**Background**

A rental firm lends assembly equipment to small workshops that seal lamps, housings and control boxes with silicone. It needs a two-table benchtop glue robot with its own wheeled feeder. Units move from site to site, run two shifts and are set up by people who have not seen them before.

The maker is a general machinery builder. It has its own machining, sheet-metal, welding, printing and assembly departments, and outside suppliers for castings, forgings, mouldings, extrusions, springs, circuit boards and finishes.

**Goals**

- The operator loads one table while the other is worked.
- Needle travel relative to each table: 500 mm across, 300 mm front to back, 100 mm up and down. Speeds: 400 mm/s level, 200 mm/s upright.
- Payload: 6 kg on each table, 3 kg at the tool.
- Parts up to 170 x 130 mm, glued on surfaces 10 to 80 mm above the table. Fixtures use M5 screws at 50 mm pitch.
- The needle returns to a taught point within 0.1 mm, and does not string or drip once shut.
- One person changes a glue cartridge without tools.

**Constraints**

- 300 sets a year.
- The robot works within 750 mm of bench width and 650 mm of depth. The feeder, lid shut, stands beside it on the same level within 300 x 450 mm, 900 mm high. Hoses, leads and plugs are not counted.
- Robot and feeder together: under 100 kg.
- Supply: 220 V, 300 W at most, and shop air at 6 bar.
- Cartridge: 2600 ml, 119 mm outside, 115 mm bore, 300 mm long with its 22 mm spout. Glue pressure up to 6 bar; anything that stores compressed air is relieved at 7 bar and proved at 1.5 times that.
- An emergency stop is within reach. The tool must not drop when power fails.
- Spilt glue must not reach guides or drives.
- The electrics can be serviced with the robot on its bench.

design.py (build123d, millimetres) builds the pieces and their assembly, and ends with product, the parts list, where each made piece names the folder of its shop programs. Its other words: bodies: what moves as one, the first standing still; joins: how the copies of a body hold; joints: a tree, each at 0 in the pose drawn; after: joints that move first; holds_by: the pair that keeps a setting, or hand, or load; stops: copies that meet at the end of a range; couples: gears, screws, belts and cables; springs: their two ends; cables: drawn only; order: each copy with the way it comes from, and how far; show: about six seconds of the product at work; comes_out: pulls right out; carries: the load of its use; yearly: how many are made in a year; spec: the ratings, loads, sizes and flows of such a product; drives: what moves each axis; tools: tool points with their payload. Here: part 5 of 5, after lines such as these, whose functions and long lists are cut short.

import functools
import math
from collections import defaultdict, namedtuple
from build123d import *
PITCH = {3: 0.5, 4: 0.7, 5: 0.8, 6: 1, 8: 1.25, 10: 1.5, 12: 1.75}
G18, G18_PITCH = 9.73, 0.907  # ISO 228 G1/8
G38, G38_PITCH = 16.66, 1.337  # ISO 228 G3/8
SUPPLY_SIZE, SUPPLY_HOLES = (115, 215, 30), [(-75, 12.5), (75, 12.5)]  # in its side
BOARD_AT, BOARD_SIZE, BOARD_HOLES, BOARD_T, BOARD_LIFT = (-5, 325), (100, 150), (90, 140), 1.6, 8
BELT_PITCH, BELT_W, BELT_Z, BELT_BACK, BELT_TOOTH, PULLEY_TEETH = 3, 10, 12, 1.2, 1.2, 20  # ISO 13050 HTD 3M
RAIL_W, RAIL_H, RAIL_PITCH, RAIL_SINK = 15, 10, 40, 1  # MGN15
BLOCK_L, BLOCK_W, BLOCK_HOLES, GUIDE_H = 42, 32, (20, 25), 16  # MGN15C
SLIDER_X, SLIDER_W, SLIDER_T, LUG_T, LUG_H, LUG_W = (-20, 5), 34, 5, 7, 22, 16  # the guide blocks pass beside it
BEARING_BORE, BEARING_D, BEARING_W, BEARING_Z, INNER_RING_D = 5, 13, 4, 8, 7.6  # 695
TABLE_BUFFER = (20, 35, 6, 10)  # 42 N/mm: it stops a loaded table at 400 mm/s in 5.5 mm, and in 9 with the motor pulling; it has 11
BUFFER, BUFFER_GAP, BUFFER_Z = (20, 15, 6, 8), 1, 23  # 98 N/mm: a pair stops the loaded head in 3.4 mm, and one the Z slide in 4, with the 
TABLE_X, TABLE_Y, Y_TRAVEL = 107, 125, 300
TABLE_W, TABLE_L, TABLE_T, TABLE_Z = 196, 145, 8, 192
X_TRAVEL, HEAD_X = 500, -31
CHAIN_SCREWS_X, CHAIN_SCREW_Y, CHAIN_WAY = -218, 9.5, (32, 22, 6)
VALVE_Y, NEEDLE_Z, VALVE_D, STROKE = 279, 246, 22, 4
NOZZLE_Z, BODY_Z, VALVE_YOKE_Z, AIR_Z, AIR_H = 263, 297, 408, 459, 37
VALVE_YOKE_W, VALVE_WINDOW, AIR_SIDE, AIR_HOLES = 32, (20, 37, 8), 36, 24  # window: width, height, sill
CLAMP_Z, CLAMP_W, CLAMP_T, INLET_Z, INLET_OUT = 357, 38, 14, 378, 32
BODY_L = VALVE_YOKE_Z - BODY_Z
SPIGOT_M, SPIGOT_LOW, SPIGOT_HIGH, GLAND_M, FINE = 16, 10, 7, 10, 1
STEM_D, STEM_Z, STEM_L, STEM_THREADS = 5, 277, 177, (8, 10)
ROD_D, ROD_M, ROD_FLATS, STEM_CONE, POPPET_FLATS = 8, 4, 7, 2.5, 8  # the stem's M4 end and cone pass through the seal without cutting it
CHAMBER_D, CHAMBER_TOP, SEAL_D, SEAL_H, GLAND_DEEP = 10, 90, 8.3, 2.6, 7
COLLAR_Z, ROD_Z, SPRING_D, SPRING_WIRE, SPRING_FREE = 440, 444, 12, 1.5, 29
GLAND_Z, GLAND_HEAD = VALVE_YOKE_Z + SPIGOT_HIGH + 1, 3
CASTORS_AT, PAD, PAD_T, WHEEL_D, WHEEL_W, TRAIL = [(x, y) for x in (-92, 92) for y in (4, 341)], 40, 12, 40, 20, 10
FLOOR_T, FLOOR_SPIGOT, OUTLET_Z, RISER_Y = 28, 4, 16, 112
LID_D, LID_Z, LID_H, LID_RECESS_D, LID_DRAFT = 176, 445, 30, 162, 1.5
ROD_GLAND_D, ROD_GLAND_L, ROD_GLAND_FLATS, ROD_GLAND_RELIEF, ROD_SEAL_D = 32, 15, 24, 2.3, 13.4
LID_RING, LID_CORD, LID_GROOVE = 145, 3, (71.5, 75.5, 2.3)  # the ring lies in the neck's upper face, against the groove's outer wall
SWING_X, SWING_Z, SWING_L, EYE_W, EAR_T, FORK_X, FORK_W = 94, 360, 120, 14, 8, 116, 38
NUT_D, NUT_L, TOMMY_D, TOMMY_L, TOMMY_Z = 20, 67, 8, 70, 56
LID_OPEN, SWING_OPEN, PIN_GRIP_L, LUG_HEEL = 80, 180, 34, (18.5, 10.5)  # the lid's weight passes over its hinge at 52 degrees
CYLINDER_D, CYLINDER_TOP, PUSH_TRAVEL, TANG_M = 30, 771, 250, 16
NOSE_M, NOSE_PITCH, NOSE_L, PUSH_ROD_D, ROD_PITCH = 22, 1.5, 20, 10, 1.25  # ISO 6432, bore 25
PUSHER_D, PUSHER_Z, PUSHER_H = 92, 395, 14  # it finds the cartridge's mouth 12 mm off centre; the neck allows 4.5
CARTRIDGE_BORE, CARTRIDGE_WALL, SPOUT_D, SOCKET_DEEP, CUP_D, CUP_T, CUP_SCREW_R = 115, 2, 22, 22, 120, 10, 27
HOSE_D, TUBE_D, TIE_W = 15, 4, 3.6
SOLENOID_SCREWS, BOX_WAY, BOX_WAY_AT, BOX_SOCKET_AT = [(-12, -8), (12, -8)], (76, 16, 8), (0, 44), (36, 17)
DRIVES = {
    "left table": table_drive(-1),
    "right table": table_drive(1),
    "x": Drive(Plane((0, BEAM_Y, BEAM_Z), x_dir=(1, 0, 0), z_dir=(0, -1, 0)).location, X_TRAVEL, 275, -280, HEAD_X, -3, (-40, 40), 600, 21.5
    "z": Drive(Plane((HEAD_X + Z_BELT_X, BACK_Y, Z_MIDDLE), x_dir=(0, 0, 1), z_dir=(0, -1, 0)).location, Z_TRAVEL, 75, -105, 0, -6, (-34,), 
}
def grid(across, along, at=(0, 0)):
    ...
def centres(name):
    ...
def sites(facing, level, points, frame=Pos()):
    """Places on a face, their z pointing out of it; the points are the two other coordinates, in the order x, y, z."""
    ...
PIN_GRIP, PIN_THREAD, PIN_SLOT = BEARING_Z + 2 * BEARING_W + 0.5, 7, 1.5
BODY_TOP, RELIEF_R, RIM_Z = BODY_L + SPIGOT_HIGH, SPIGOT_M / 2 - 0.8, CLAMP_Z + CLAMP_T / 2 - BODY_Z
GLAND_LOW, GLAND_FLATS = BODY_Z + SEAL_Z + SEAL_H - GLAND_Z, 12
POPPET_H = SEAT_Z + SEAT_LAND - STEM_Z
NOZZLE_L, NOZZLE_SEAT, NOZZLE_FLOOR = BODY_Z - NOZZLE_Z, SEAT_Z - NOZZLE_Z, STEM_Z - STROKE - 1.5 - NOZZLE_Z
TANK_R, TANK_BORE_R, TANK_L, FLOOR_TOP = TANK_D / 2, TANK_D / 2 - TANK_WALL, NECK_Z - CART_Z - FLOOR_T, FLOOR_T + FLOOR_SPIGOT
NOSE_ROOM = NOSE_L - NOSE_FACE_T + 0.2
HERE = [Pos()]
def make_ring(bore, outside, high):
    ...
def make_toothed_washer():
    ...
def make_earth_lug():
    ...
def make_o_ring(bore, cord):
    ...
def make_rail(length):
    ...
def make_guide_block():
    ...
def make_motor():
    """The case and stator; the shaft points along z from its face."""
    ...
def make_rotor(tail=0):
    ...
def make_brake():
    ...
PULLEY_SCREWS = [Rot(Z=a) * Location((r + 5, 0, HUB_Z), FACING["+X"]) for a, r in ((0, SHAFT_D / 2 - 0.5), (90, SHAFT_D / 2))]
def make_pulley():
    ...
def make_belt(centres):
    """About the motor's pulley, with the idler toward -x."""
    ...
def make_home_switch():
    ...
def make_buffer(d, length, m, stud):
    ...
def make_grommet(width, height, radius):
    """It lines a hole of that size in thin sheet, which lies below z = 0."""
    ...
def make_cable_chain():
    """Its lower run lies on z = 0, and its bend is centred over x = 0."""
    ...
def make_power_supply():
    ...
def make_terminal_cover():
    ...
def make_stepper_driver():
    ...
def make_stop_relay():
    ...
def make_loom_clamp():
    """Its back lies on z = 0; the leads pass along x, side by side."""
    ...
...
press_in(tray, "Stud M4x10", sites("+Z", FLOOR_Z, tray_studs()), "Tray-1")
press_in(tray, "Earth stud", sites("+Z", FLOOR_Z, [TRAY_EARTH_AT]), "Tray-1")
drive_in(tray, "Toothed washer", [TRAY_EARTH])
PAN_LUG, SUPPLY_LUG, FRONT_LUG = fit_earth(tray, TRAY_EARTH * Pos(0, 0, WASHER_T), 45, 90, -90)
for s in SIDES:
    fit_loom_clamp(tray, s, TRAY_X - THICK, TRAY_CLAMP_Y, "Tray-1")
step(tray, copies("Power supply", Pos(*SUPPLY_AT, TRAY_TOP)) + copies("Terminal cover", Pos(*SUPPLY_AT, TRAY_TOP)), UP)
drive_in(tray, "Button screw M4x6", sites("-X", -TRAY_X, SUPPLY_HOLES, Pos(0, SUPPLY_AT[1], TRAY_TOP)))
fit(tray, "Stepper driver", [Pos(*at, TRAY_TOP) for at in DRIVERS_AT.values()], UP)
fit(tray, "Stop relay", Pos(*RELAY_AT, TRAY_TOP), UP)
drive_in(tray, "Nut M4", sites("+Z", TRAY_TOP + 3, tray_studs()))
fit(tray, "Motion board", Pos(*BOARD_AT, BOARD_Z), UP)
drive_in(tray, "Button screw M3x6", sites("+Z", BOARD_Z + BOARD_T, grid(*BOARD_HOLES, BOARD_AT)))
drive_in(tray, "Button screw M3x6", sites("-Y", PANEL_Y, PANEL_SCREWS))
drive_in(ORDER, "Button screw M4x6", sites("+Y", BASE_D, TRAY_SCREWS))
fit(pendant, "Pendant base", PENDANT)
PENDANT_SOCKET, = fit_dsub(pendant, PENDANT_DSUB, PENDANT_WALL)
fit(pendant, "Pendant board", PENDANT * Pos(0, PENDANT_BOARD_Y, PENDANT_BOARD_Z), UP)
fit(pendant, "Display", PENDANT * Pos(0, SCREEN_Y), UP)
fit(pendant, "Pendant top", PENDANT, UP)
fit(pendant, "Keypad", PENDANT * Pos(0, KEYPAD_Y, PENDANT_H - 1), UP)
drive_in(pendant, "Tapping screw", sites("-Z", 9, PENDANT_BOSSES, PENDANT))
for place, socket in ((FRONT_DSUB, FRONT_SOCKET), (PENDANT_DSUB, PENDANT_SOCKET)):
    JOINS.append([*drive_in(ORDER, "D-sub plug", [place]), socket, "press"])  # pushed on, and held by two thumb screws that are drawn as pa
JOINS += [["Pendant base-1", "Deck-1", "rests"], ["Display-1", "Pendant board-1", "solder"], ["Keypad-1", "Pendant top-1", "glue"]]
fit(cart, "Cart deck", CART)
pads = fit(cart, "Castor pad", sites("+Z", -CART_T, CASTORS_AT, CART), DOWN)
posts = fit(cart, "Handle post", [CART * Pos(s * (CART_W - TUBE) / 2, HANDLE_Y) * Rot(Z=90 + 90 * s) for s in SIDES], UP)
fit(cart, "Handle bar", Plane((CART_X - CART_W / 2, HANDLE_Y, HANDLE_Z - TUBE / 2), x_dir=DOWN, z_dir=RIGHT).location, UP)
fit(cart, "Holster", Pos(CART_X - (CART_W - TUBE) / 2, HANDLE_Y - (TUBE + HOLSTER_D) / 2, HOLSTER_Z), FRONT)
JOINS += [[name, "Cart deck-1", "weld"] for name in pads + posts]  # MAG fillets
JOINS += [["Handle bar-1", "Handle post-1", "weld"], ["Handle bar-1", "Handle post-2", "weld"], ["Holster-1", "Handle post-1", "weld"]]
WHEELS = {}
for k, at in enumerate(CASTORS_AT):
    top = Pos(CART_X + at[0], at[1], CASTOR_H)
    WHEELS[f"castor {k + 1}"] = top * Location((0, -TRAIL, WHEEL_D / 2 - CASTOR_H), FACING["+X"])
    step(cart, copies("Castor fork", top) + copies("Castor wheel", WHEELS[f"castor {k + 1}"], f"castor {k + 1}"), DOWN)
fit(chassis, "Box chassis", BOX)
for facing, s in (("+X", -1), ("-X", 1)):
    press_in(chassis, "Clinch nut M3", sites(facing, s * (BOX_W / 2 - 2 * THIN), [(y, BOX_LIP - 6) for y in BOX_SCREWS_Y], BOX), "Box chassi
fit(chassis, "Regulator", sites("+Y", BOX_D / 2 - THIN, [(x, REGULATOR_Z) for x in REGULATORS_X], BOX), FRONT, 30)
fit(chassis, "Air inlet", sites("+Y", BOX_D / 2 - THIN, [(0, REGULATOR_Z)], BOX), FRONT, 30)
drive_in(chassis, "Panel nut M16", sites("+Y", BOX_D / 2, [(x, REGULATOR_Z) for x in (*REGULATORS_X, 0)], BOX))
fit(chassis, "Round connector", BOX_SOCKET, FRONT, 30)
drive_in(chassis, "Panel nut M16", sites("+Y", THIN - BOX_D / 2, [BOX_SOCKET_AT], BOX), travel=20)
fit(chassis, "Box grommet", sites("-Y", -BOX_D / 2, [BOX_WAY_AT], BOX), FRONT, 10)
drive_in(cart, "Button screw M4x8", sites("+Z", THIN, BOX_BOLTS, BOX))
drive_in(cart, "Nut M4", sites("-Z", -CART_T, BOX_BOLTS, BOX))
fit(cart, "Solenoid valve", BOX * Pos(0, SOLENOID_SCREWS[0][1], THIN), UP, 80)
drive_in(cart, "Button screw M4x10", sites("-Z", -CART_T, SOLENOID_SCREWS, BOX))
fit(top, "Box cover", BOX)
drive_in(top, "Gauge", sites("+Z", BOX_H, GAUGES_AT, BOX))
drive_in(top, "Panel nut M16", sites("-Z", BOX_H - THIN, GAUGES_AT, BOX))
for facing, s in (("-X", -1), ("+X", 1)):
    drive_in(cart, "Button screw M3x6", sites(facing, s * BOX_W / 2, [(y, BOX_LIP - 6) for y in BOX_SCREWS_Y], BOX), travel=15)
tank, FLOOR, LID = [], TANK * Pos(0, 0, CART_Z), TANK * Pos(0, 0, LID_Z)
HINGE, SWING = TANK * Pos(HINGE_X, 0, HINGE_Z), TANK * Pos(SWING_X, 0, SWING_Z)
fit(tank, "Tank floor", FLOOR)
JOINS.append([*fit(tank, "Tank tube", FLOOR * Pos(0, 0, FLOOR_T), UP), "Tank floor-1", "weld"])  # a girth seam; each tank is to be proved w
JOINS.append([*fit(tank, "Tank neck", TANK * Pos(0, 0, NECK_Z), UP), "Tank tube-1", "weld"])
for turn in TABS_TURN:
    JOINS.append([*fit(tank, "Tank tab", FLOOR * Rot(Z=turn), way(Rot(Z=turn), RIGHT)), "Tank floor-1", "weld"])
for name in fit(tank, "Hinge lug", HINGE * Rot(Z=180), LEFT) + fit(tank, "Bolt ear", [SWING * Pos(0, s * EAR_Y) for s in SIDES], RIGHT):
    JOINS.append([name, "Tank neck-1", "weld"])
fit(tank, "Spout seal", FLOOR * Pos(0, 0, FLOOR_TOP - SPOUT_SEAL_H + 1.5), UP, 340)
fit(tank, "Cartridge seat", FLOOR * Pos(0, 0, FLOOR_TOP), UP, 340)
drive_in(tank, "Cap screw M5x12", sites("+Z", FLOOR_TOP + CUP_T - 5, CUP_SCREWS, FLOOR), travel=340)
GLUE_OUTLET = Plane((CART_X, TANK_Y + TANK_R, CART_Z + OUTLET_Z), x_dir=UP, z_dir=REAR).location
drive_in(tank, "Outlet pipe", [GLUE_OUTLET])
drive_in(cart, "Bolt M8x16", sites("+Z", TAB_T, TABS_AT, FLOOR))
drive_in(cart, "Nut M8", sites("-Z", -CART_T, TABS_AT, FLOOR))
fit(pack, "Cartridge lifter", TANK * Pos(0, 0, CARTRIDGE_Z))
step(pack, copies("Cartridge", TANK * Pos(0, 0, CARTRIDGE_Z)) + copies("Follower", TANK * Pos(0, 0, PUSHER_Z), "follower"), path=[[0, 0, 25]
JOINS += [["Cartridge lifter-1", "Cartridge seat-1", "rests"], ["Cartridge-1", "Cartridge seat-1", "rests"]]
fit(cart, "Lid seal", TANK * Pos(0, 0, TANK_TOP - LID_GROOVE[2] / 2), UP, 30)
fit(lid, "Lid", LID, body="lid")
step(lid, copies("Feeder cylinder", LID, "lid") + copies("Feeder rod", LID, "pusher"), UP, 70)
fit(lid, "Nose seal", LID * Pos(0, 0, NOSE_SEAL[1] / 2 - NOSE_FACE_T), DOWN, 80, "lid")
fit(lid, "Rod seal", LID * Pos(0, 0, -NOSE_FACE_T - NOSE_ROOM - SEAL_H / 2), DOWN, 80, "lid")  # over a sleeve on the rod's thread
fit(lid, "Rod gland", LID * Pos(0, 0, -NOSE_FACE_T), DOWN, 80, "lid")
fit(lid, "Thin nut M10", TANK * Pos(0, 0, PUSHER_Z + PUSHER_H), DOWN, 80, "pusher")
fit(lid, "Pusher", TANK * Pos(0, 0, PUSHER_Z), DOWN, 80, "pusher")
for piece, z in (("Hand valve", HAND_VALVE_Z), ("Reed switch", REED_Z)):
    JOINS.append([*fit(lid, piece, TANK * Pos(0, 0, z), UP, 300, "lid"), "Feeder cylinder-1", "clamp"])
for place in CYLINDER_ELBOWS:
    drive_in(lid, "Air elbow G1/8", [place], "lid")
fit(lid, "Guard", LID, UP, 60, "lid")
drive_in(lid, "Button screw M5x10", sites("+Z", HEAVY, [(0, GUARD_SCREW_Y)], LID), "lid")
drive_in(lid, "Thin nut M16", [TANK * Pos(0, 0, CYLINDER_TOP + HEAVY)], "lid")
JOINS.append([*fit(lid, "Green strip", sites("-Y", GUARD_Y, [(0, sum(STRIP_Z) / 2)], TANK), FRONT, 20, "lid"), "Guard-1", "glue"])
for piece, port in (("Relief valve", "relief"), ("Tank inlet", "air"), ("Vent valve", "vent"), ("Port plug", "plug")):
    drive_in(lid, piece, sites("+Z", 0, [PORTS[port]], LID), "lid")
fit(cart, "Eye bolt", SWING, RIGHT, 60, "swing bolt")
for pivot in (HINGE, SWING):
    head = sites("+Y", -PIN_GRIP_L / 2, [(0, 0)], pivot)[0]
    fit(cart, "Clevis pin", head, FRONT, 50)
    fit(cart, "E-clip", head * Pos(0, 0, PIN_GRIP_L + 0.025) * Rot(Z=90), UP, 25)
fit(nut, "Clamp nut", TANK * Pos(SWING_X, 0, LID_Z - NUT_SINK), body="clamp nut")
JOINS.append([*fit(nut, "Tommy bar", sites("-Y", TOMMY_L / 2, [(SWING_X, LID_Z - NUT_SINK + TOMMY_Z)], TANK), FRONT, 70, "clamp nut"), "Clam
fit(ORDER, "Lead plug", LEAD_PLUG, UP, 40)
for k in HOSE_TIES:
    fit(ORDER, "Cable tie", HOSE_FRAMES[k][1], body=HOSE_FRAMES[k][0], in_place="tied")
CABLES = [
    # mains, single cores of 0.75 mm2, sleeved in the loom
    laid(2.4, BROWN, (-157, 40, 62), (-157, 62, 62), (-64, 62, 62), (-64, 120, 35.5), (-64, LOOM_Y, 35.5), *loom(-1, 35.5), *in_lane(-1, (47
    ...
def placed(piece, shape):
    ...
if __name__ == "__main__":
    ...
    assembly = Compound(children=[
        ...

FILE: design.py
        *placed("Buffer", make_buffer(*BUFFER)),  # Buffer
        *placed("Table buffer", make_buffer(*TABLE_BUFFER)),  # Table buffer
        *placed("Chain grommet", make_grommet(*CHAIN_WAY)),  # Chain grommet
        *placed("Box grommet", make_grommet(*BOX_WAY)),  # Box grommet
        *placed("Nose seal", make_o_ring(NOSE_M, 2)),  # Nose seal
        *placed("Rod seal", make_o_ring(PUSH_ROD_D, 2)),  # Rod seal
        *placed("Stem seal", make_o_ring(STEM_D, 2)),  # Stem seal
        *placed("Spout seal", make_o_ring(SPOUT_D, 3)),  # Spout seal
        *placed("Lid seal", make_o_ring(LID_RING, LID_CORD)),  # Lid seal
        *placed("Bearing inner ring", make_ring(BEARING_BORE, INNER_RING_D, BEARING_W)),  # Bearing inner ring
        *placed("Bearing outer ring", make_ring(INNER_RING_D + 0.06, BEARING_D, BEARING_W)),  # Bearing outer ring
        *placed("X rail", make_rail(DRIVES["x"].rail_l)),  # X rail
        *placed("Y rail", make_rail(DRIVES["left table"].rail_l)),  # Y rail
        *placed("Z rail", make_rail(DRIVES["z"].rail_l)),  # Z rail
        *placed("Guide block", make_guide_block()),  # Guide block
        *placed("Motor", make_motor()),  # Motor
        *placed("Rotor", make_rotor()),  # Rotor
        *placed("Z motor", make_motor()),  # Z motor
        *placed("Z rotor", make_rotor(14)),  # Z rotor
        *placed("Z brake", make_brake()),  # Z brake
        *placed("Pulley", make_pulley()),  # Pulley
        *placed("X belt", make_belt(centres("x"))),  # X belt
        *placed("Y belt", make_belt(centres("left table"))),  # Y belt
        *placed("Z belt", make_belt(centres("z"))),  # Z belt
        *placed("Air elbow M5", make_air_elbow(5, 4)),  # Air elbow M5
        *placed("Air elbow G1/8", make_air_elbow(G18, 6)),  # Air elbow G1/8
        *placed("D-sub socket", make_dsub_socket()),  # D-sub socket
        *placed("D-sub plug", make_dsub_plug()),  # D-sub plug
        *placed("Toothed washer", make_toothed_washer()),  # Toothed washer
        *placed("Earth lug", make_earth_lug()),  # Earth lug
        *placed("Terminal cover", make_terminal_cover()),  # Terminal cover
        *placed("Inlet boot", make_inlet_boot()),  # Inlet boot
        *placed("Switch boot", make_switch_boot()),  # Switch boot
        *placed("Home switch", make_home_switch()),  # Home switch
        *placed("Cable chain", make_cable_chain()),  # Cable chain
        *placed("Power supply", make_power_supply()),  # Power supply
        *placed("Stepper driver", make_stepper_driver()),  # Stepper driver
        *placed("Stop relay", make_stop_relay()),  # Stop relay
        *placed("Loom clamp", make_loom_clamp()),  # Loom clamp
        *placed("Lead plug", make_lead_plug()),  # Lead plug
        *placed("Fan", make_fan()),  # Fan
        *placed("Mains inlet", make_mains_inlet()),  # Mains inlet
        *placed("Power switch", make_power_switch()),  # Power switch
        *placed("Power rocker", make_power_rocker()),  # Power rocker
        *placed("Stop button", make_stop_button()),  # Stop button
        *placed("Stop mushroom", make_stop_mushroom()),  # Stop mushroom
        *placed("Push button", make_push_button()),  # Push button
        *placed("Jack screw", make_jack_screw()),  # Jack screw
        *placed("Round connector", make_round_connector()),  # Round connector
        *placed("Foot", make_foot()),  # Foot
        *placed("Display", make_display()),  # Display
        *placed("Keypad", make_keypad()),  # Keypad
        *placed("Valve cylinder", make_valve_cylinder()),  # Valve cylinder
        *placed("Valve piston", make_valve_piston()),  # Valve piston
        *placed("Inlet elbow", make_inlet_elbow()),  # Inlet elbow
        *placed("Outlet pipe", make_outlet_pipe()),  # Outlet pipe
        *placed("Needle", make_needle()),  # Needle
        *placed("Castor fork", make_castor_fork()),  # Castor fork
        *placed("Castor wheel", make_castor_wheel()),  # Castor wheel
        *placed("Eye bolt", make_eye_bolt()),  # Eye bolt
        *placed("Feeder cylinder", make_feeder_cylinder()),  # Feeder cylinder
        *placed("Feeder rod", make_feeder_rod()),  # Feeder rod
        *placed("Hand valve", make_hand_valve()),  # Hand valve
        *placed("Reed switch", make_reed_switch()),  # Reed switch
        *placed("Relief valve", make_relief_valve()),  # Relief valve
        *placed("Tank inlet", make_tank_inlet()),  # Tank inlet
        *placed("Vent valve", make_vent_valve()),  # Vent valve
        *placed("Port plug", make_port_plug()),  # Port plug
        *placed("Cartridge", make_cartridge()),  # Cartridge
        *placed("Follower", make_follower()),  # Follower
        *placed("Regulator", make_regulator()),  # Regulator
        *placed("Gauge", make_gauge()),  # Gauge
        *placed("Air inlet", make_air_inlet()),  # Air inlet
        *placed("Solenoid valve", make_solenoid_valve()),  # Solenoid valve
        *placed("Cable tie", make_cable_tie()),  # Cable tie
    ])

WHITE = "#e4e6ee paint"
ALUMINIUM, GOLD, PAINTED_ALUMINIUM = (("aluminium 6061-T6", finish) for finish in ("aluminium", "#d18f1c anodised aluminium", WHITE))
WHITE_SHEET, BLUE_SHEET, WHITE_STEEL = ("steel DC01", WHITE), ("steel DC01", "#1448a8 paint"), ("mild steel S235", WHITE)
STAINLESS, TURNED_STAINLESS = ("stainless steel 304", "stainless steel"), ("stainless steel 303", "stainless steel")
GALVANISED = ("galvanised steel DX51D", "zinc steel")
BLACK_STEEL, ZINC_STEEL, BRASS, BOARD = ("mild steel S235", "blackened steel"), ("steel C45", "zinc steel"), ("brass C360", "brass"), ("FR4", "green plastic")


def made(kind, *names):
    return {name: {"folder": name.lower().replace(" ", "_"), "material": kind[0], "finish": kind[1], **({"threads": THREADS[name]} if name in THREADS else {})} for name in names}


def bought(name, material, finish, grams=None, *threads, **more):
    return {"bought": name, "material": material, "finish": finish, **({"grams": grams} if grams else {}), **({"threads": list(threads)} if threads else {}), **more}


def thread(male, d, pitch, place, start, end):
    return {"male": male, "d": d, "pitch": pitch, "from": spot(place, (0, 0, start)), "to": spot(place, (0, 0, end))}


def male(d, pitch, start, end, places=HERE):
    return [thread(True, d, pitch, place, start, end) for place in places]


def female(d, pitch, start, end, places=HERE):
    return [thread(False, d, pitch, place, start, end) for place in places]

THREADS = {
    "Idler pin": male(5, PITCH[5], -PIN_GRIP, PIN_THREAD - PIN_GRIP),
    "Idler slider": female(5, PITCH[5], 0, SLIDER_T),
    "Valve body": male(SPIGOT_M, FINE, -SPIGOT_LOW, -2) + male(SPIGOT_M, FINE, BODY_L + 2, BODY_TOP) + female(GLAND_M, FINE, BODY_TOP, BODY_TOP - GLAND_DEEP),
    "Valve gland": male(GLAND_M, FINE, GLAND_LOW + 3, -2),
    "Valve yoke": female(SPIGOT_M, FINE, 0, VALVE_WINDOW[2]),
    "Valve nozzle": female(SPIGOT_M, FINE, NOZZLE_SEAT + 2.5, NOZZLE_L - 0.3),
    "Valve stem": male(STEM_D, PITCH[5], 0, STEM_THREADS[0]) + male(ROD_M, PITCH[ROD_M], STEM_L - STEM_THREADS[1], STEM_L),
    "Valve poppet": female(STEM_D, PITCH[5], 0, POPPET_H),
    "Rod gland": female(NOSE_M, NOSE_PITCH, 0, ROD_GLAND_RELIEF - NOSE_ROOM),
}


def axis_joints(name):
    drive, parts = DRIVES[name], DRIVE_PARTS[name]
    ends = sorted(AXES[name][0] * (s * drive.travel / 2 - drive.sled) for s in SIDES)
    turning = [{"name": f"{name} {wheel}", "type": "hinge", "on": parts["fixed"], "moves": f"{name} {wheel}", "at": spot(drive.frame, (at, 0, BELT_Z)), "axis": way(drive.frame)}
               for wheel, at in (("rotor", drive.pulley), ("idler", drive.idler))]
    return [{"name": name, "type": "slide", "on": parts["fixed"], "moves": parts["moving"], "at": spot(drive.frame, (drive.sled, sum(drive.rails) / len(drive.rails), RAIL_H)),
             "axis": way(drive.frame, (AXES[name][0], 0, 0)), "range": ends,
             **({"flexes": "Cable chain-1"} if name == "x" else {})},  # only the rails guide; the chain rolls between beam and head
            *turning]


def axis_couples(name):
    parts, turn = DRIVE_PARTS[name], -AXES[name][0] * 360 / (PULLEY_TEETH * BELT_PITCH)
    return [{"follows": f"{name} rotor", "drive": name, "ratio": turn, "between": [parts["pulley"], parts["jaw"]], "belt": parts["belt"]},
            {"follows": f"{name} idler", "drive": f"{name} rotor", "between": [parts["pulley"], parts["wheel"]], "belt": parts["belt"]}]


SUNK = 0.15  # mm of the cartridge: 1.6 ml, for 420 mm of a 2.2 mm bead


def bead(table, across, frames):
    """One table goes in, the needle comes down and draws a frame of glue on it while follower and pusher sink, and the table comes out."""
    x, y = across - HEAD_X, VALVE_Y - TABLE_Y
    corners = [(x + 60, y - 45), (x + 60, y + 45), (x - 60, y + 45), (x - 60, y - 45)]
    return [{"move": {"x": x - 60, table: y - 45, "z": 20}, "seconds": 0.6}, {"move": {"z": -48}, "seconds": 0.4}, {"move": {"valve": -STROKE}, "seconds": 0.1},
            *({"move": {"x": cx, table: cy, **dict.fromkeys(("follower", "pusher"), -SUNK * (frames + (k + 1) / 4))}, "seconds": 0.35, "steady": True} for k, (cx, cy) in enumerate(corners)),
            {"move": {"valve": 0}, "seconds": 0.1}, {"move": {"z": 20, table: 0}, "seconds": 0.5}]


AXES = {"left table": (1, 400), "right table": (-1, 400), "x": (1, 400), "z": (1, 200)}  # sense along the axis's frame, mm/s
BELT_PULL = 125  # N: 1.2 N m holding on a pitch radius of 9.55 mm; 0.8 N m running gives 84 N
STEPPER, BRAKED = "stepper motor NEMA 23, 1.8 deg, 3 A, 1.2 N m", "stepper motor NEMA 23, 3 A, 1.2 N m, with spring-applied brake 24 V 4 W 2 N m"
GUIDE, ROCKER_SWITCH, STOP_SWITCH = "linear guide MGN15C", "rocker switch KCD4 two-pole 250 V 16 A", "emergency stop button 22 mm, latching, two NC contacts, 24 V 3 A"
SUPPLY = "power supply 110/220 V to 24 V 8.8 A 200 W"
COMPACT, MINI, CASTOR, PACK = "compact air cylinder 20 x 5, double-acting", "air cylinder 25 x 250, double-acting", "swivel castor 40 mm with brake, M10 stem", "silicone cartridge 2600 ml"

product = {
    "name": "Two-table glue dispensing robot with feeder cart",
    "yearly": 300,
    "pieces": {
        **made(ALUMINIUM, "Bed", "Side rail", "Cross wall", "Centre wall", "Idler wheel", "Belt anvil", "Belt jaw", "Saddle", "Table yoke", "Cover post", "Beam",
               "X carriage", "Head spacer", "Z back plate", "Tension anchor", "Stop block", "Chain arm", "Pusher"),
        **made(GALVANISED, "Pan", "Tray"),
        **made(WHITE_SHEET, "Shell", "Rear panel", "Left column cover", "Right column cover", "Beam cover", "Beam hood", "Pendant holder", "Head cover", "Left head side",
               "Right head side", "Head back", "Box chassis", "Box cover"),
        **made(BLUE_SHEET, "Blue panel", "Button plate"),
        **made(STAINLESS, "Deck", "Slot rim", "Home flag", "Table cover", "Cartridge lifter"),
        **made(BLACK_STEEL, "Idler slider"),
        **made(TURNED_STAINLESS, "Idler pin", "Idler spacer", "Valve stem", "Valve poppet", "Spring collar"),
        **made(GOLD, "Table", "Column", "Lifting handle", "Z slide", "Tool bar", "Tool plate", "Valve clamp"),
        **made(PAINTED_ALUMINIUM, "Left end plate", "Right end plate"),
        **made(BRASS, "Valve gland", "Rod gland"),
        **made(("PTFE", "white plastic"), "Valve seat"),
        **made(("stainless steel 304", "stainless steel"), "Valve spring"),
        **made(("aluminium 6061-T6", "#b89a3c anodised aluminium"), "Valve yoke", "Valve body", "Valve nozzle"),
        **made(("PA12", "#e0601c plastic"), "Pendant base"),
        **made(("PA12", "#2a2a30 plastic"), "Pendant top"),
        **made(BOARD, "Pendant board", "Motion board"),
        **made(WHITE_STEEL, "Cart deck", "Castor pad", "Handle post", "Handle bar", "Holster", "Tank tube", "Tank neck", "Tank floor", "Tank tab", "Hinge lug", "Bolt ear"),
        **made(("acetal (POM)", "white plastic"), "Cartridge seat"),
        **made(("cast steel", WHITE), "Lid"),
        **made(ZINC_STEEL, "Clevis pin", "Clamp nut"),
        **made(("steel DC01", "#7d7f8a paint"), "Guard"),
        **made(("PET", "#12805f plastic"), "Green strip"),
        **{name: {"bought": f"{standard} {name.split()[-1]}"} for kind, standard in (("Cap screw", "ISO4762"), ("Button screw", "ISO7380"), ("Set screw", "ISO4026"), ("Bolt M", "ISO4017"),
           ("Nut M", "ISO4032"), ("Thin nut", "ISO4035"), ("Dowel", "ISO2338"), ("Clinch nut", "CLINCH")) for name in AT if name.startswith(kind)},
        "Thin nut M10": {"bought": f"ISO4035 M10x{ROD_PITCH}"},
        "Thin nut M16": {"bought": "ISO4035 M16x1.5"},
        "Tapping screw": {"bought": "TAPPING 2.9x13"},
        "Tommy bar": {"bought": f"ISO2338 {TOMMY_D}x{TOMMY_L}"},
        "Standoff": {"bought": f"STANDOFF M3x{BOARD_LIFT}"},
        "Earth stud": {"bought": "STUD M4x15"},
        "Stud M4x10": {"bought": "STUD M4x10"},
        "Weld stud": bought("weld stud M4x10", "steel", "zinc steel", None, *male(4, 0.7, 0, 10)),
        "Toothed washer": bought("toothed lock washer DIN 6797 A 4.3", "spring steel", "zinc steel"),
        "Earth lug": bought("crimp ring lug M4, 1 mm2", "copper", "zinc steel"),
        "E-clip": {"bought": "DIN6799 9"},
        "Stem seal": {"bought": f"ORING {STEM_D}x2", "material": "rubber FKM"},
        "Spout seal": {"bought": f"ORING {SPOUT_D}x3", "material": "rubber FKM"},
        "Nose seal": {"bought": f"ORING {NOSE_M}x2", "material": "rubber NBR"},
        "Rod seal": {"bought": f"ORING {PUSH_ROD_D}x2", "material": "rubber NBR"},
        "Lid seal": {"bought": f"ORING {LID_RING}x{LID_CORD}", "material": "rubber NBR"},
        "Bearing inner ring": {"bought": "BEARING 695"},
        "Bearing outer ring": {"bought": "BEARING 695"},
        "Panel nut M16": bought("panel nut M16x1", "brass", "chrome", None, *female(16, 1, 0, 3)),
        "Panel nut M22": bought("panel nut M22x1", "PA6", "black plastic", None, *female(22, 1, 0, 5)),
        **{f"{size} rail": bought(GUIDE, "bearing steel 100Cr6", "steel") for size in "XYZ"},
        "Guide block": bought(GUIDE, "bearing steel 100Cr6", "steel", 59, *female(3, 0.5, 0, -4.5, sites("+Z", GUIDE_H, grid(*BLOCK_HOLES)))),
        "Motor": bought(STEPPER, "steel", "black paint", 530),
        "Rotor": bought(STEPPER, "steel", "steel", 190),
        "Z motor": bought(BRAKED, "steel", "black paint", 530),
        "Z rotor": bought(BRAKED, "steel", "steel", 200),
        "Z brake": bought(BRAKED, "steel", "zinc steel", 380),
        "Pulley": bought(f"timing pulley HTD 3M, {PULLEY_TEETH} teeth, bore 8", "aluminium", "aluminium", None, *female(4, 0.7, 0.5, -5, PULLEY_SCREWS)),
        **{f"{size} belt": bought(f"timing belt HTD {2 * centres(name) + PULLEY_TEETH * BELT_PITCH}-3M-{BELT_W}, steel cords, 320 N", "TPU", "white plastic")
           for size, name in (("X", "x"), ("Y", "left table"), ("Z", "z"))},
        "Home switch": bought("slotted optical switch EE-SX674, 24 V NPN", "PBT-GF30", "black plastic", 3),
        "Buffer": bought("rubber buffer 20 x 15, M6 stud", "rubber NR", "black rubber", 11, *male(6, 1, 0, -8)),
        "Table buffer": bought("rubber buffer 20 x 35, M6 stud", "rubber NR", "black rubber", 19, *male(6, 1, 0, -10)),
        "Chain grommet": bought("oval grommet 32 x 22", "rubber EPDM", "black rubber"),
        "Box grommet": bought("oval grommet 76 x 16", "rubber EPDM", "black rubber"),
        "Cable chain": bought("cable chain 10 x 25, R44, with end brackets", "PA6", "black plastic", 190),
        "Terminal cover": bought(SUPPLY, "PC V0", "clear", 6),
        "Inlet boot": bought("insulating boot for a fused inlet", "rubber EPDM", "black rubber"),
        "Switch boot": bought("insulating boot for a rocker switch", "rubber EPDM", "black rubber"),
        "Power supply": bought(SUPPLY, "aluminium", "aluminium", 660, *female(4, 0.7, 0, -6, sites("-X", -SUPPLY_SIZE[0] / 2, SUPPLY_HOLES))),
        "Stepper driver": bought("microstep driver DM542, 24 V, 4.2 A peak", "aluminium", "black paint", 230),
        "Stop relay": bought("power relay, coil 24 V 0.9 W, two contacts of 15 A, 80 A inrush", "PC V0", "dark grey plastic", 45),
        "Loom clamp": bought("self-adhesive flat cable clamp 38 mm", "PA6", "white plastic"),
        "Lead plug": bought("in-line plug and socket, two pins, latching", "PA6", "black plastic", 3),
        "Fan": bought("fan 50 x 15, 24 V 1.5 W", "PBT-GF30", "black plastic", 25),
        "Mains inlet": bought("IEC C14 inlet 250 V with fuse T3.15 A and filter", "PA6 V0", "black plastic", 55),
        "Power switch": bought(ROCKER_SWITCH, "PA6 V0", "black plastic", 11),
        "Power rocker": bought(ROCKER_SWITCH, "PC V0", "#b01c1c plastic", 2),
        "Stop button": bought(STOP_SWITCH, "PA6", "#e8862a plastic", 24, *male(22, 1, 0, -14)),
        "Stop mushroom": bought(STOP_SWITCH, "PA6", "#b01c1c plastic", 8),
        "Push button": bought("push button 16 mm, NO, 24 V 1 A", "stainless steel 304", "stainless steel", 15, *male(16, 1, 0, -16)),
        "D-sub socket": bought("D-sub socket, nine pins", "steel", "zinc steel", 7, *female(3, 0.5, 0, -6, sites("+Z", 0, DSUB_SCREWS))),
        "Jack screw": bought("D-sub jack screw M3", "brass", "chrome", None, *male(3, 0.5, 0, -6), *female(3, 0.5, 5, 0.5)),
        "D-sub plug": bought("moulded D-sub plug, nine pins, with thumb screws", "PVC", "#e0601c plastic", 18, *male(3, 0.5, 5, 2, sites("+Z", 0, DSUB_SCREWS))),
        "Round connector": bought("GX16 socket with plug, four pins", "zinc", "chrome", 22, *male(16, 1, 0, -9)),
        "Foot": bought("machine foot 48 x 25, M8 stud", "rubber NBR", "black rubber", 70, *male(8, 1.25, 0, 16)),
        "Display": bought("TFT display module 3.2 inch 320 x 240, SPI, 3.3 V", "glass", "#c9ccd6 plastic", 38),
        "Keypad": bought("membrane keypad, 24 keys", "PET", "#a9adba plastic", 8),
        "Valve cylinder": bought(COMPACT, "aluminium", "aluminium", 80, *female(5, 0.8, 0, -6, sites("-Y", -AIR_SIDE / 2, AIR_PORTS))),
        "Valve piston": bought(COMPACT, "stainless steel 304", "stainless steel", 14, *female(ROD_M, PITCH[ROD_M], ROD_Z - AIR_Z, ROD_Z - AIR_Z + STEM_THREADS[1])),
        "Air elbow M5": bought("push-in elbow M5, 4 mm tube", "PBT-GF30", "#14143c plastic", 5, *male(5, 0.8, 0, -4)),
        "Air elbow G1/8": bought("push-in elbow G1/8, 4 mm tube", "PBT-GF30", "black plastic", 9, *male(G18, G18_PITCH, 0, -6)),
        "Inlet elbow": bought("swivel hose elbow G1/8", "stainless steel 304", "stainless steel", None, *male(G18, G18_PITCH, 2, -6)),
        "Outlet pipe": bought("swivel hose elbow G3/8, long", "stainless steel 304", "stainless steel", None, *male(G38, G38_PITCH, 2, -10)),
        "Needle": bought("dispensing needle 14G on a Luer adapter M6", "stainless steel 304", "stainless steel", None, *male(6, 1, 0, 6)),
        "Castor fork": bought(CASTOR, "steel", "black paint", 120, *male(10, 1.5, 0, PAD_T - 1)),  # the fork also swivels on its stem
        "Castor wheel": bought(CASTOR, "PA6", "black plastic", 28),
        "Eye bolt": bought(f"eye bolt DIN 444 LB M12x{SWING_L}, 8.8", "steel", "zinc steel", None, *male(12, 1.75, 20, SWING_L)),
        "Feeder cylinder": bought(MINI, "aluminium", "aluminium", 290, *male(NOSE_M, NOSE_PITCH, 0, -NOSE_L), *male(TANG_M, 1.5, CYLINDER_L, CYLINDER_L + 22),
                                  *female(G18, G18_PITCH, 0, -7, [sites(facing, CYLINDER_D / 2, [(0, z)])[0] for facing, z in CYLINDER_PORTS])),
        "Feeder rod": bought(MINI, "stainless steel 304", "stainless steel", 230, *male(10, ROD_PITCH, PUSHER_Z + 1 - LID_Z, PUSHER_Z + 22 - LID_Z)),
        "Hand valve": bought("5/2 hand valve with fittings, on a band clip", "aluminium", "black plastic", 110),
        "Reed switch": bought("reed switch 24 V on a band clip", "PBT-GF30", "black plastic", 14),
        "Relief valve": bought("relief valve G1/8, 7 bar", "brass", "brass", 45, *male(G18, G18_PITCH, 0, -8)),
        "Tank inlet": bought("straight push-in fitting G1/8, 4 mm tube, long, open both ways", "brass", "brass", 35, *male(G18, G18_PITCH, 0, -8)),
        "Vent valve": bought("vent valve G1/8 with knob", "brass", "#c0281e plastic", 20, *male(G18, G18_PITCH, 0, -8)),
        "Port plug": bought("blanking plug G1/8", "brass", "#f08a24 paint", 12, *male(G18, G18_PITCH, 0, -8)),
        "Cartridge": bought(PACK, "HDPE", "white plastic", prop=True),
        "Follower": bought(PACK, "HDPE", "white plastic"),
        "Regulator": bought("miniature relieving regulator, 0.5 to 6 bar, with backflow and a gauge port", "aluminium", "black plastic", 70, *male(16, 1, 0, 8)),
        "Gauge": bought("panel pressure gauge 40 mm, 0 to 10 bar, push-in 4 mm", "steel", "white plastic", 60, *male(16, 1, 0, -9)),
        "Air inlet": bought("bulkhead air coupler with two outlets", "brass", "chrome", 55, *male(16, 1, 0, 7)),
        "Cable tie": bought(f"cable tie 150 x {TIE_W}", "PA6", "white plastic"),
        "Solenoid valve": bought("5/2 solenoid valve 24 V 2.5 W", "aluminium", "aluminium", 110, *female(4, 0.7, 0, -10, sites("-Z", 0, [(x, 0) for x, _ in SOLENOID_SCREWS]))),
    },
    "bodies": dict(BODIES),
    "joins": JOINS,
    "joints": [
        *(joint for name in AXES for joint in axis_joints(name)),
        {"name": "valve", "type": "slide", "on": SLIDE, "moves": STEM_BODY, "at": spot(on_valve(VALVE_YOKE_Z)), "axis": UP, "range": [-STROKE, 0]},
        {"name": "swing bolt", "type": "hinge", "on": "frame", "moves": "swing bolt", "at": spot(SWING), "axis": REAR, "range": [0, SWING_OPEN], "after": {"clamp nut": 1800}, "holds_by": "hand"},
        {"name": "clamp nut", "type": "screw", "on": "swing bolt", "moves": "clamp nut", "at": spot(LID, (SWING_X, 0, 0)), "axis": UP, "pitch": PITCH[12], "range": [0, 23 * 360], "comes_out": True},
        {"name": "lid", "type": "hinge", "on": "frame", "moves": "lid", "at": spot(HINGE), "axis": FRONT, "range": [0, LID_OPEN], "after": {"clamp nut": 1800, "swing bolt": SWING_OPEN}, "holds_by": "hand"},
        {"name": "pusher", "type": "slide", "on": "lid", "moves": "pusher", "at": spot(LID), "axis": UP, "range": [-PUSH_TRAVEL, 0], "after": {"follower": -PUSH_TRAVEL}},
        # The tank's air moves the follower, with 2 to 6 kN; the pusher only rides on it and keeps it square.
        {"name": "follower", "type": "slide", "on": "frame", "moves": "follower", "at": spot(LID), "axis": UP, "range": [-PUSH_TRAVEL, 0], "comes_out": True, "holds_by": "load"},
        *({"name": name, "type": "hinge", "on": "frame", "moves": name, "at": spot(place), "axis": RIGHT} for name, place in WHEELS.items()),
    ],

    "stops": [{"joint": "lid", "at": LID_OPEN, "between": ["Lid-1", "Hinge lug-1"]}, {"joint": "valve", "at": 0, "between": ["Valve poppet-1", "Valve seat-1"]},
              {"joint": "valve", "at": -STROKE, "between": ["Valve piston-1", "Valve cylinder-1"]}],
    "couples": [couple for name in AXES for couple in axis_couples(name)],
    "springs": [{"copy": "Valve spring-1", "from": [SLIDE, spot(on_valve(GLAND_Z + GLAND_HEAD))], "to": [STEM_BODY, spot(on_valve(COLLAR_Z))]}],
    "drives": [
        *({"joint": name, "by": DRIVE_PARTS[name]["motor"], "rated": 84, "peak": BELT_PULL, "speed": speed, "brake": name == "z"} for name, (_, speed) in AXES.items()),
        {"joint": "valve", "by": ["Valve cylinder-1", "Valve piston-1"], "rated": 130, "peak": 185, "speed": 100},  # 20 mm bore: it pulls at 5 bar, and pushes at 6
        {"joint": "pusher", "by": ["Feeder cylinder-1", "Feeder rod-1"], "rated": 205, "peak": 290, "speed": 50},  # 25 mm bore, likewise
    ],
    "tools": [{"on": "Tool plate-1", "at": spot(on_valve(NEEDLE_Z)), "payload_kg": 3},
              *({"on": f"Table-{k + 1}", "at": [s * TABLE_X, TABLE_Y, TABLE_Z], "payload_kg": 6} for k, s in enumerate(SIDES))],
    "carries": [{"on": [f"Table-{k}"], "newtons": 60} for k in (1, 2)],
    # Mains: 220 V, 1.4 A from the fused inlet through the two-pole rocker to the supply; the earth goes to its own stud in the pan, which is bolted to the frame, bare metal on bare metal.
    # From there earth wires go to the shell, the rear panel and the tray's stud, and from that to the supply and the blue panel.
    # 24 V, 8.8 A from the supply: to the stop relay's 15 A contacts and so to the four drivers (1.6 A each), and to the motion board, which has a fuse for each of its two rails.
    # Board rail, 1 A fuse: logic, fan, pendant and home switches (0.6 A), and the stop relay's coil (0.04 A) through the stop button's second contact.
    # Coil rail, 0.5 A fuse: through the stop button's first contact to the Z brake (0.17 A) and the solenoid valve (0.1 A); the processor watches it.
    # Stop button: four cores to the stop plug. It cuts brake and valve at once, and the pulses end; a Zener diode lets the brake close in about 20 ms.
    # A capacitor holds the relay for 0.15 s more, so that Z is braked before the drivers go dead. When the mains fail, the processor drops the brake at 22 V, ahead of the drivers' 19 V.
    # The board's plugs are of three series, so that no lead fits a plug with another pin-out.
    # 5 V, 1 A and 3.3 V, 0.3 A are made on the motion board; the pendant takes 5 V through its lead and makes its own 3.3 V.
    # Motors, 3 A a phase: each from its own DM542 (4.2 A peak) by a cable of 4 x 0.5 mm2; tables under the bed, X up the right column, Z up the left column and through the chain.
    # Drivers: step and direction from the board's plug of the axis's name, three cores each. There are no encoders.
    # Z brake: the board's MOSFET at the brake plug, two cores beside the Z motor's cable.
    # Home switches: three cores each to the board's four home inputs; tables through the bed, X down the left column, Z through the chain.
    # Four push buttons: two cores each, joined in a cable of five to the buttons plug. Fan: two cores from the fan plug. Serial port and pendant: RS-232 from their plugs to the D-sub sockets.
    # Solenoid valve and reed switch: the board's feeder plug, four cores through both GX16 connectors to the box on the cart.
    # Air: inlet, first regulator (4 to 6 bar) with its gauge, solenoid valve, both sides of the glue valve's piston; second regulator (2 to 6 bar) with its gauge, hand valve, tank and pusher.
    # Both regulators relieve, so the tank follows its knob down and never holds more than its gauge shows. Switched back, the hand valve vents the tank and draws the pusher up.
    "cables": CABLES,
    "order": ORDER,
    "show": [*bead("left table", -TABLE_X, 0), *bead("right table", TABLE_X, 1), {"move": {"x": 0, "z": 0}, "seconds": 0.5}],
    "spec": {"grams": 86000,
             "volts": 220, "watts": 300,
             "loads": [{"in": "Tank tube-1", "bar": 7}, {"in": "Tank neck-1", "bar": 7}],  # the relief valve's setting
             "mates": [["Table-1", "M5"], ["Valve nozzle-1", "M6"], ["Valve body-1", "G1/8"], ["Tank floor-1", "G3/8"]],
             "flows": [{"of": "silicone glue", "bar": 6, "in": spot(FLOOR, (0, 0, FLOOR_TOP + CUP_T + 20)), "out": spot(GLUE_OUTLET, (46, 0, RISER_Y - TANK_R)), "bore": 8},
                       {"of": "silicone glue", "bar": 6, "in": spot(GLUE_INLET, (20, 0, INLET_OUT - VALVE_D / 2)), "out": spot(on_valve(NEEDLE_Z + 2)),
                        "open": {"valve": -STROKE}, "shut": {"valve": 0}, "bore": 1}]},
}
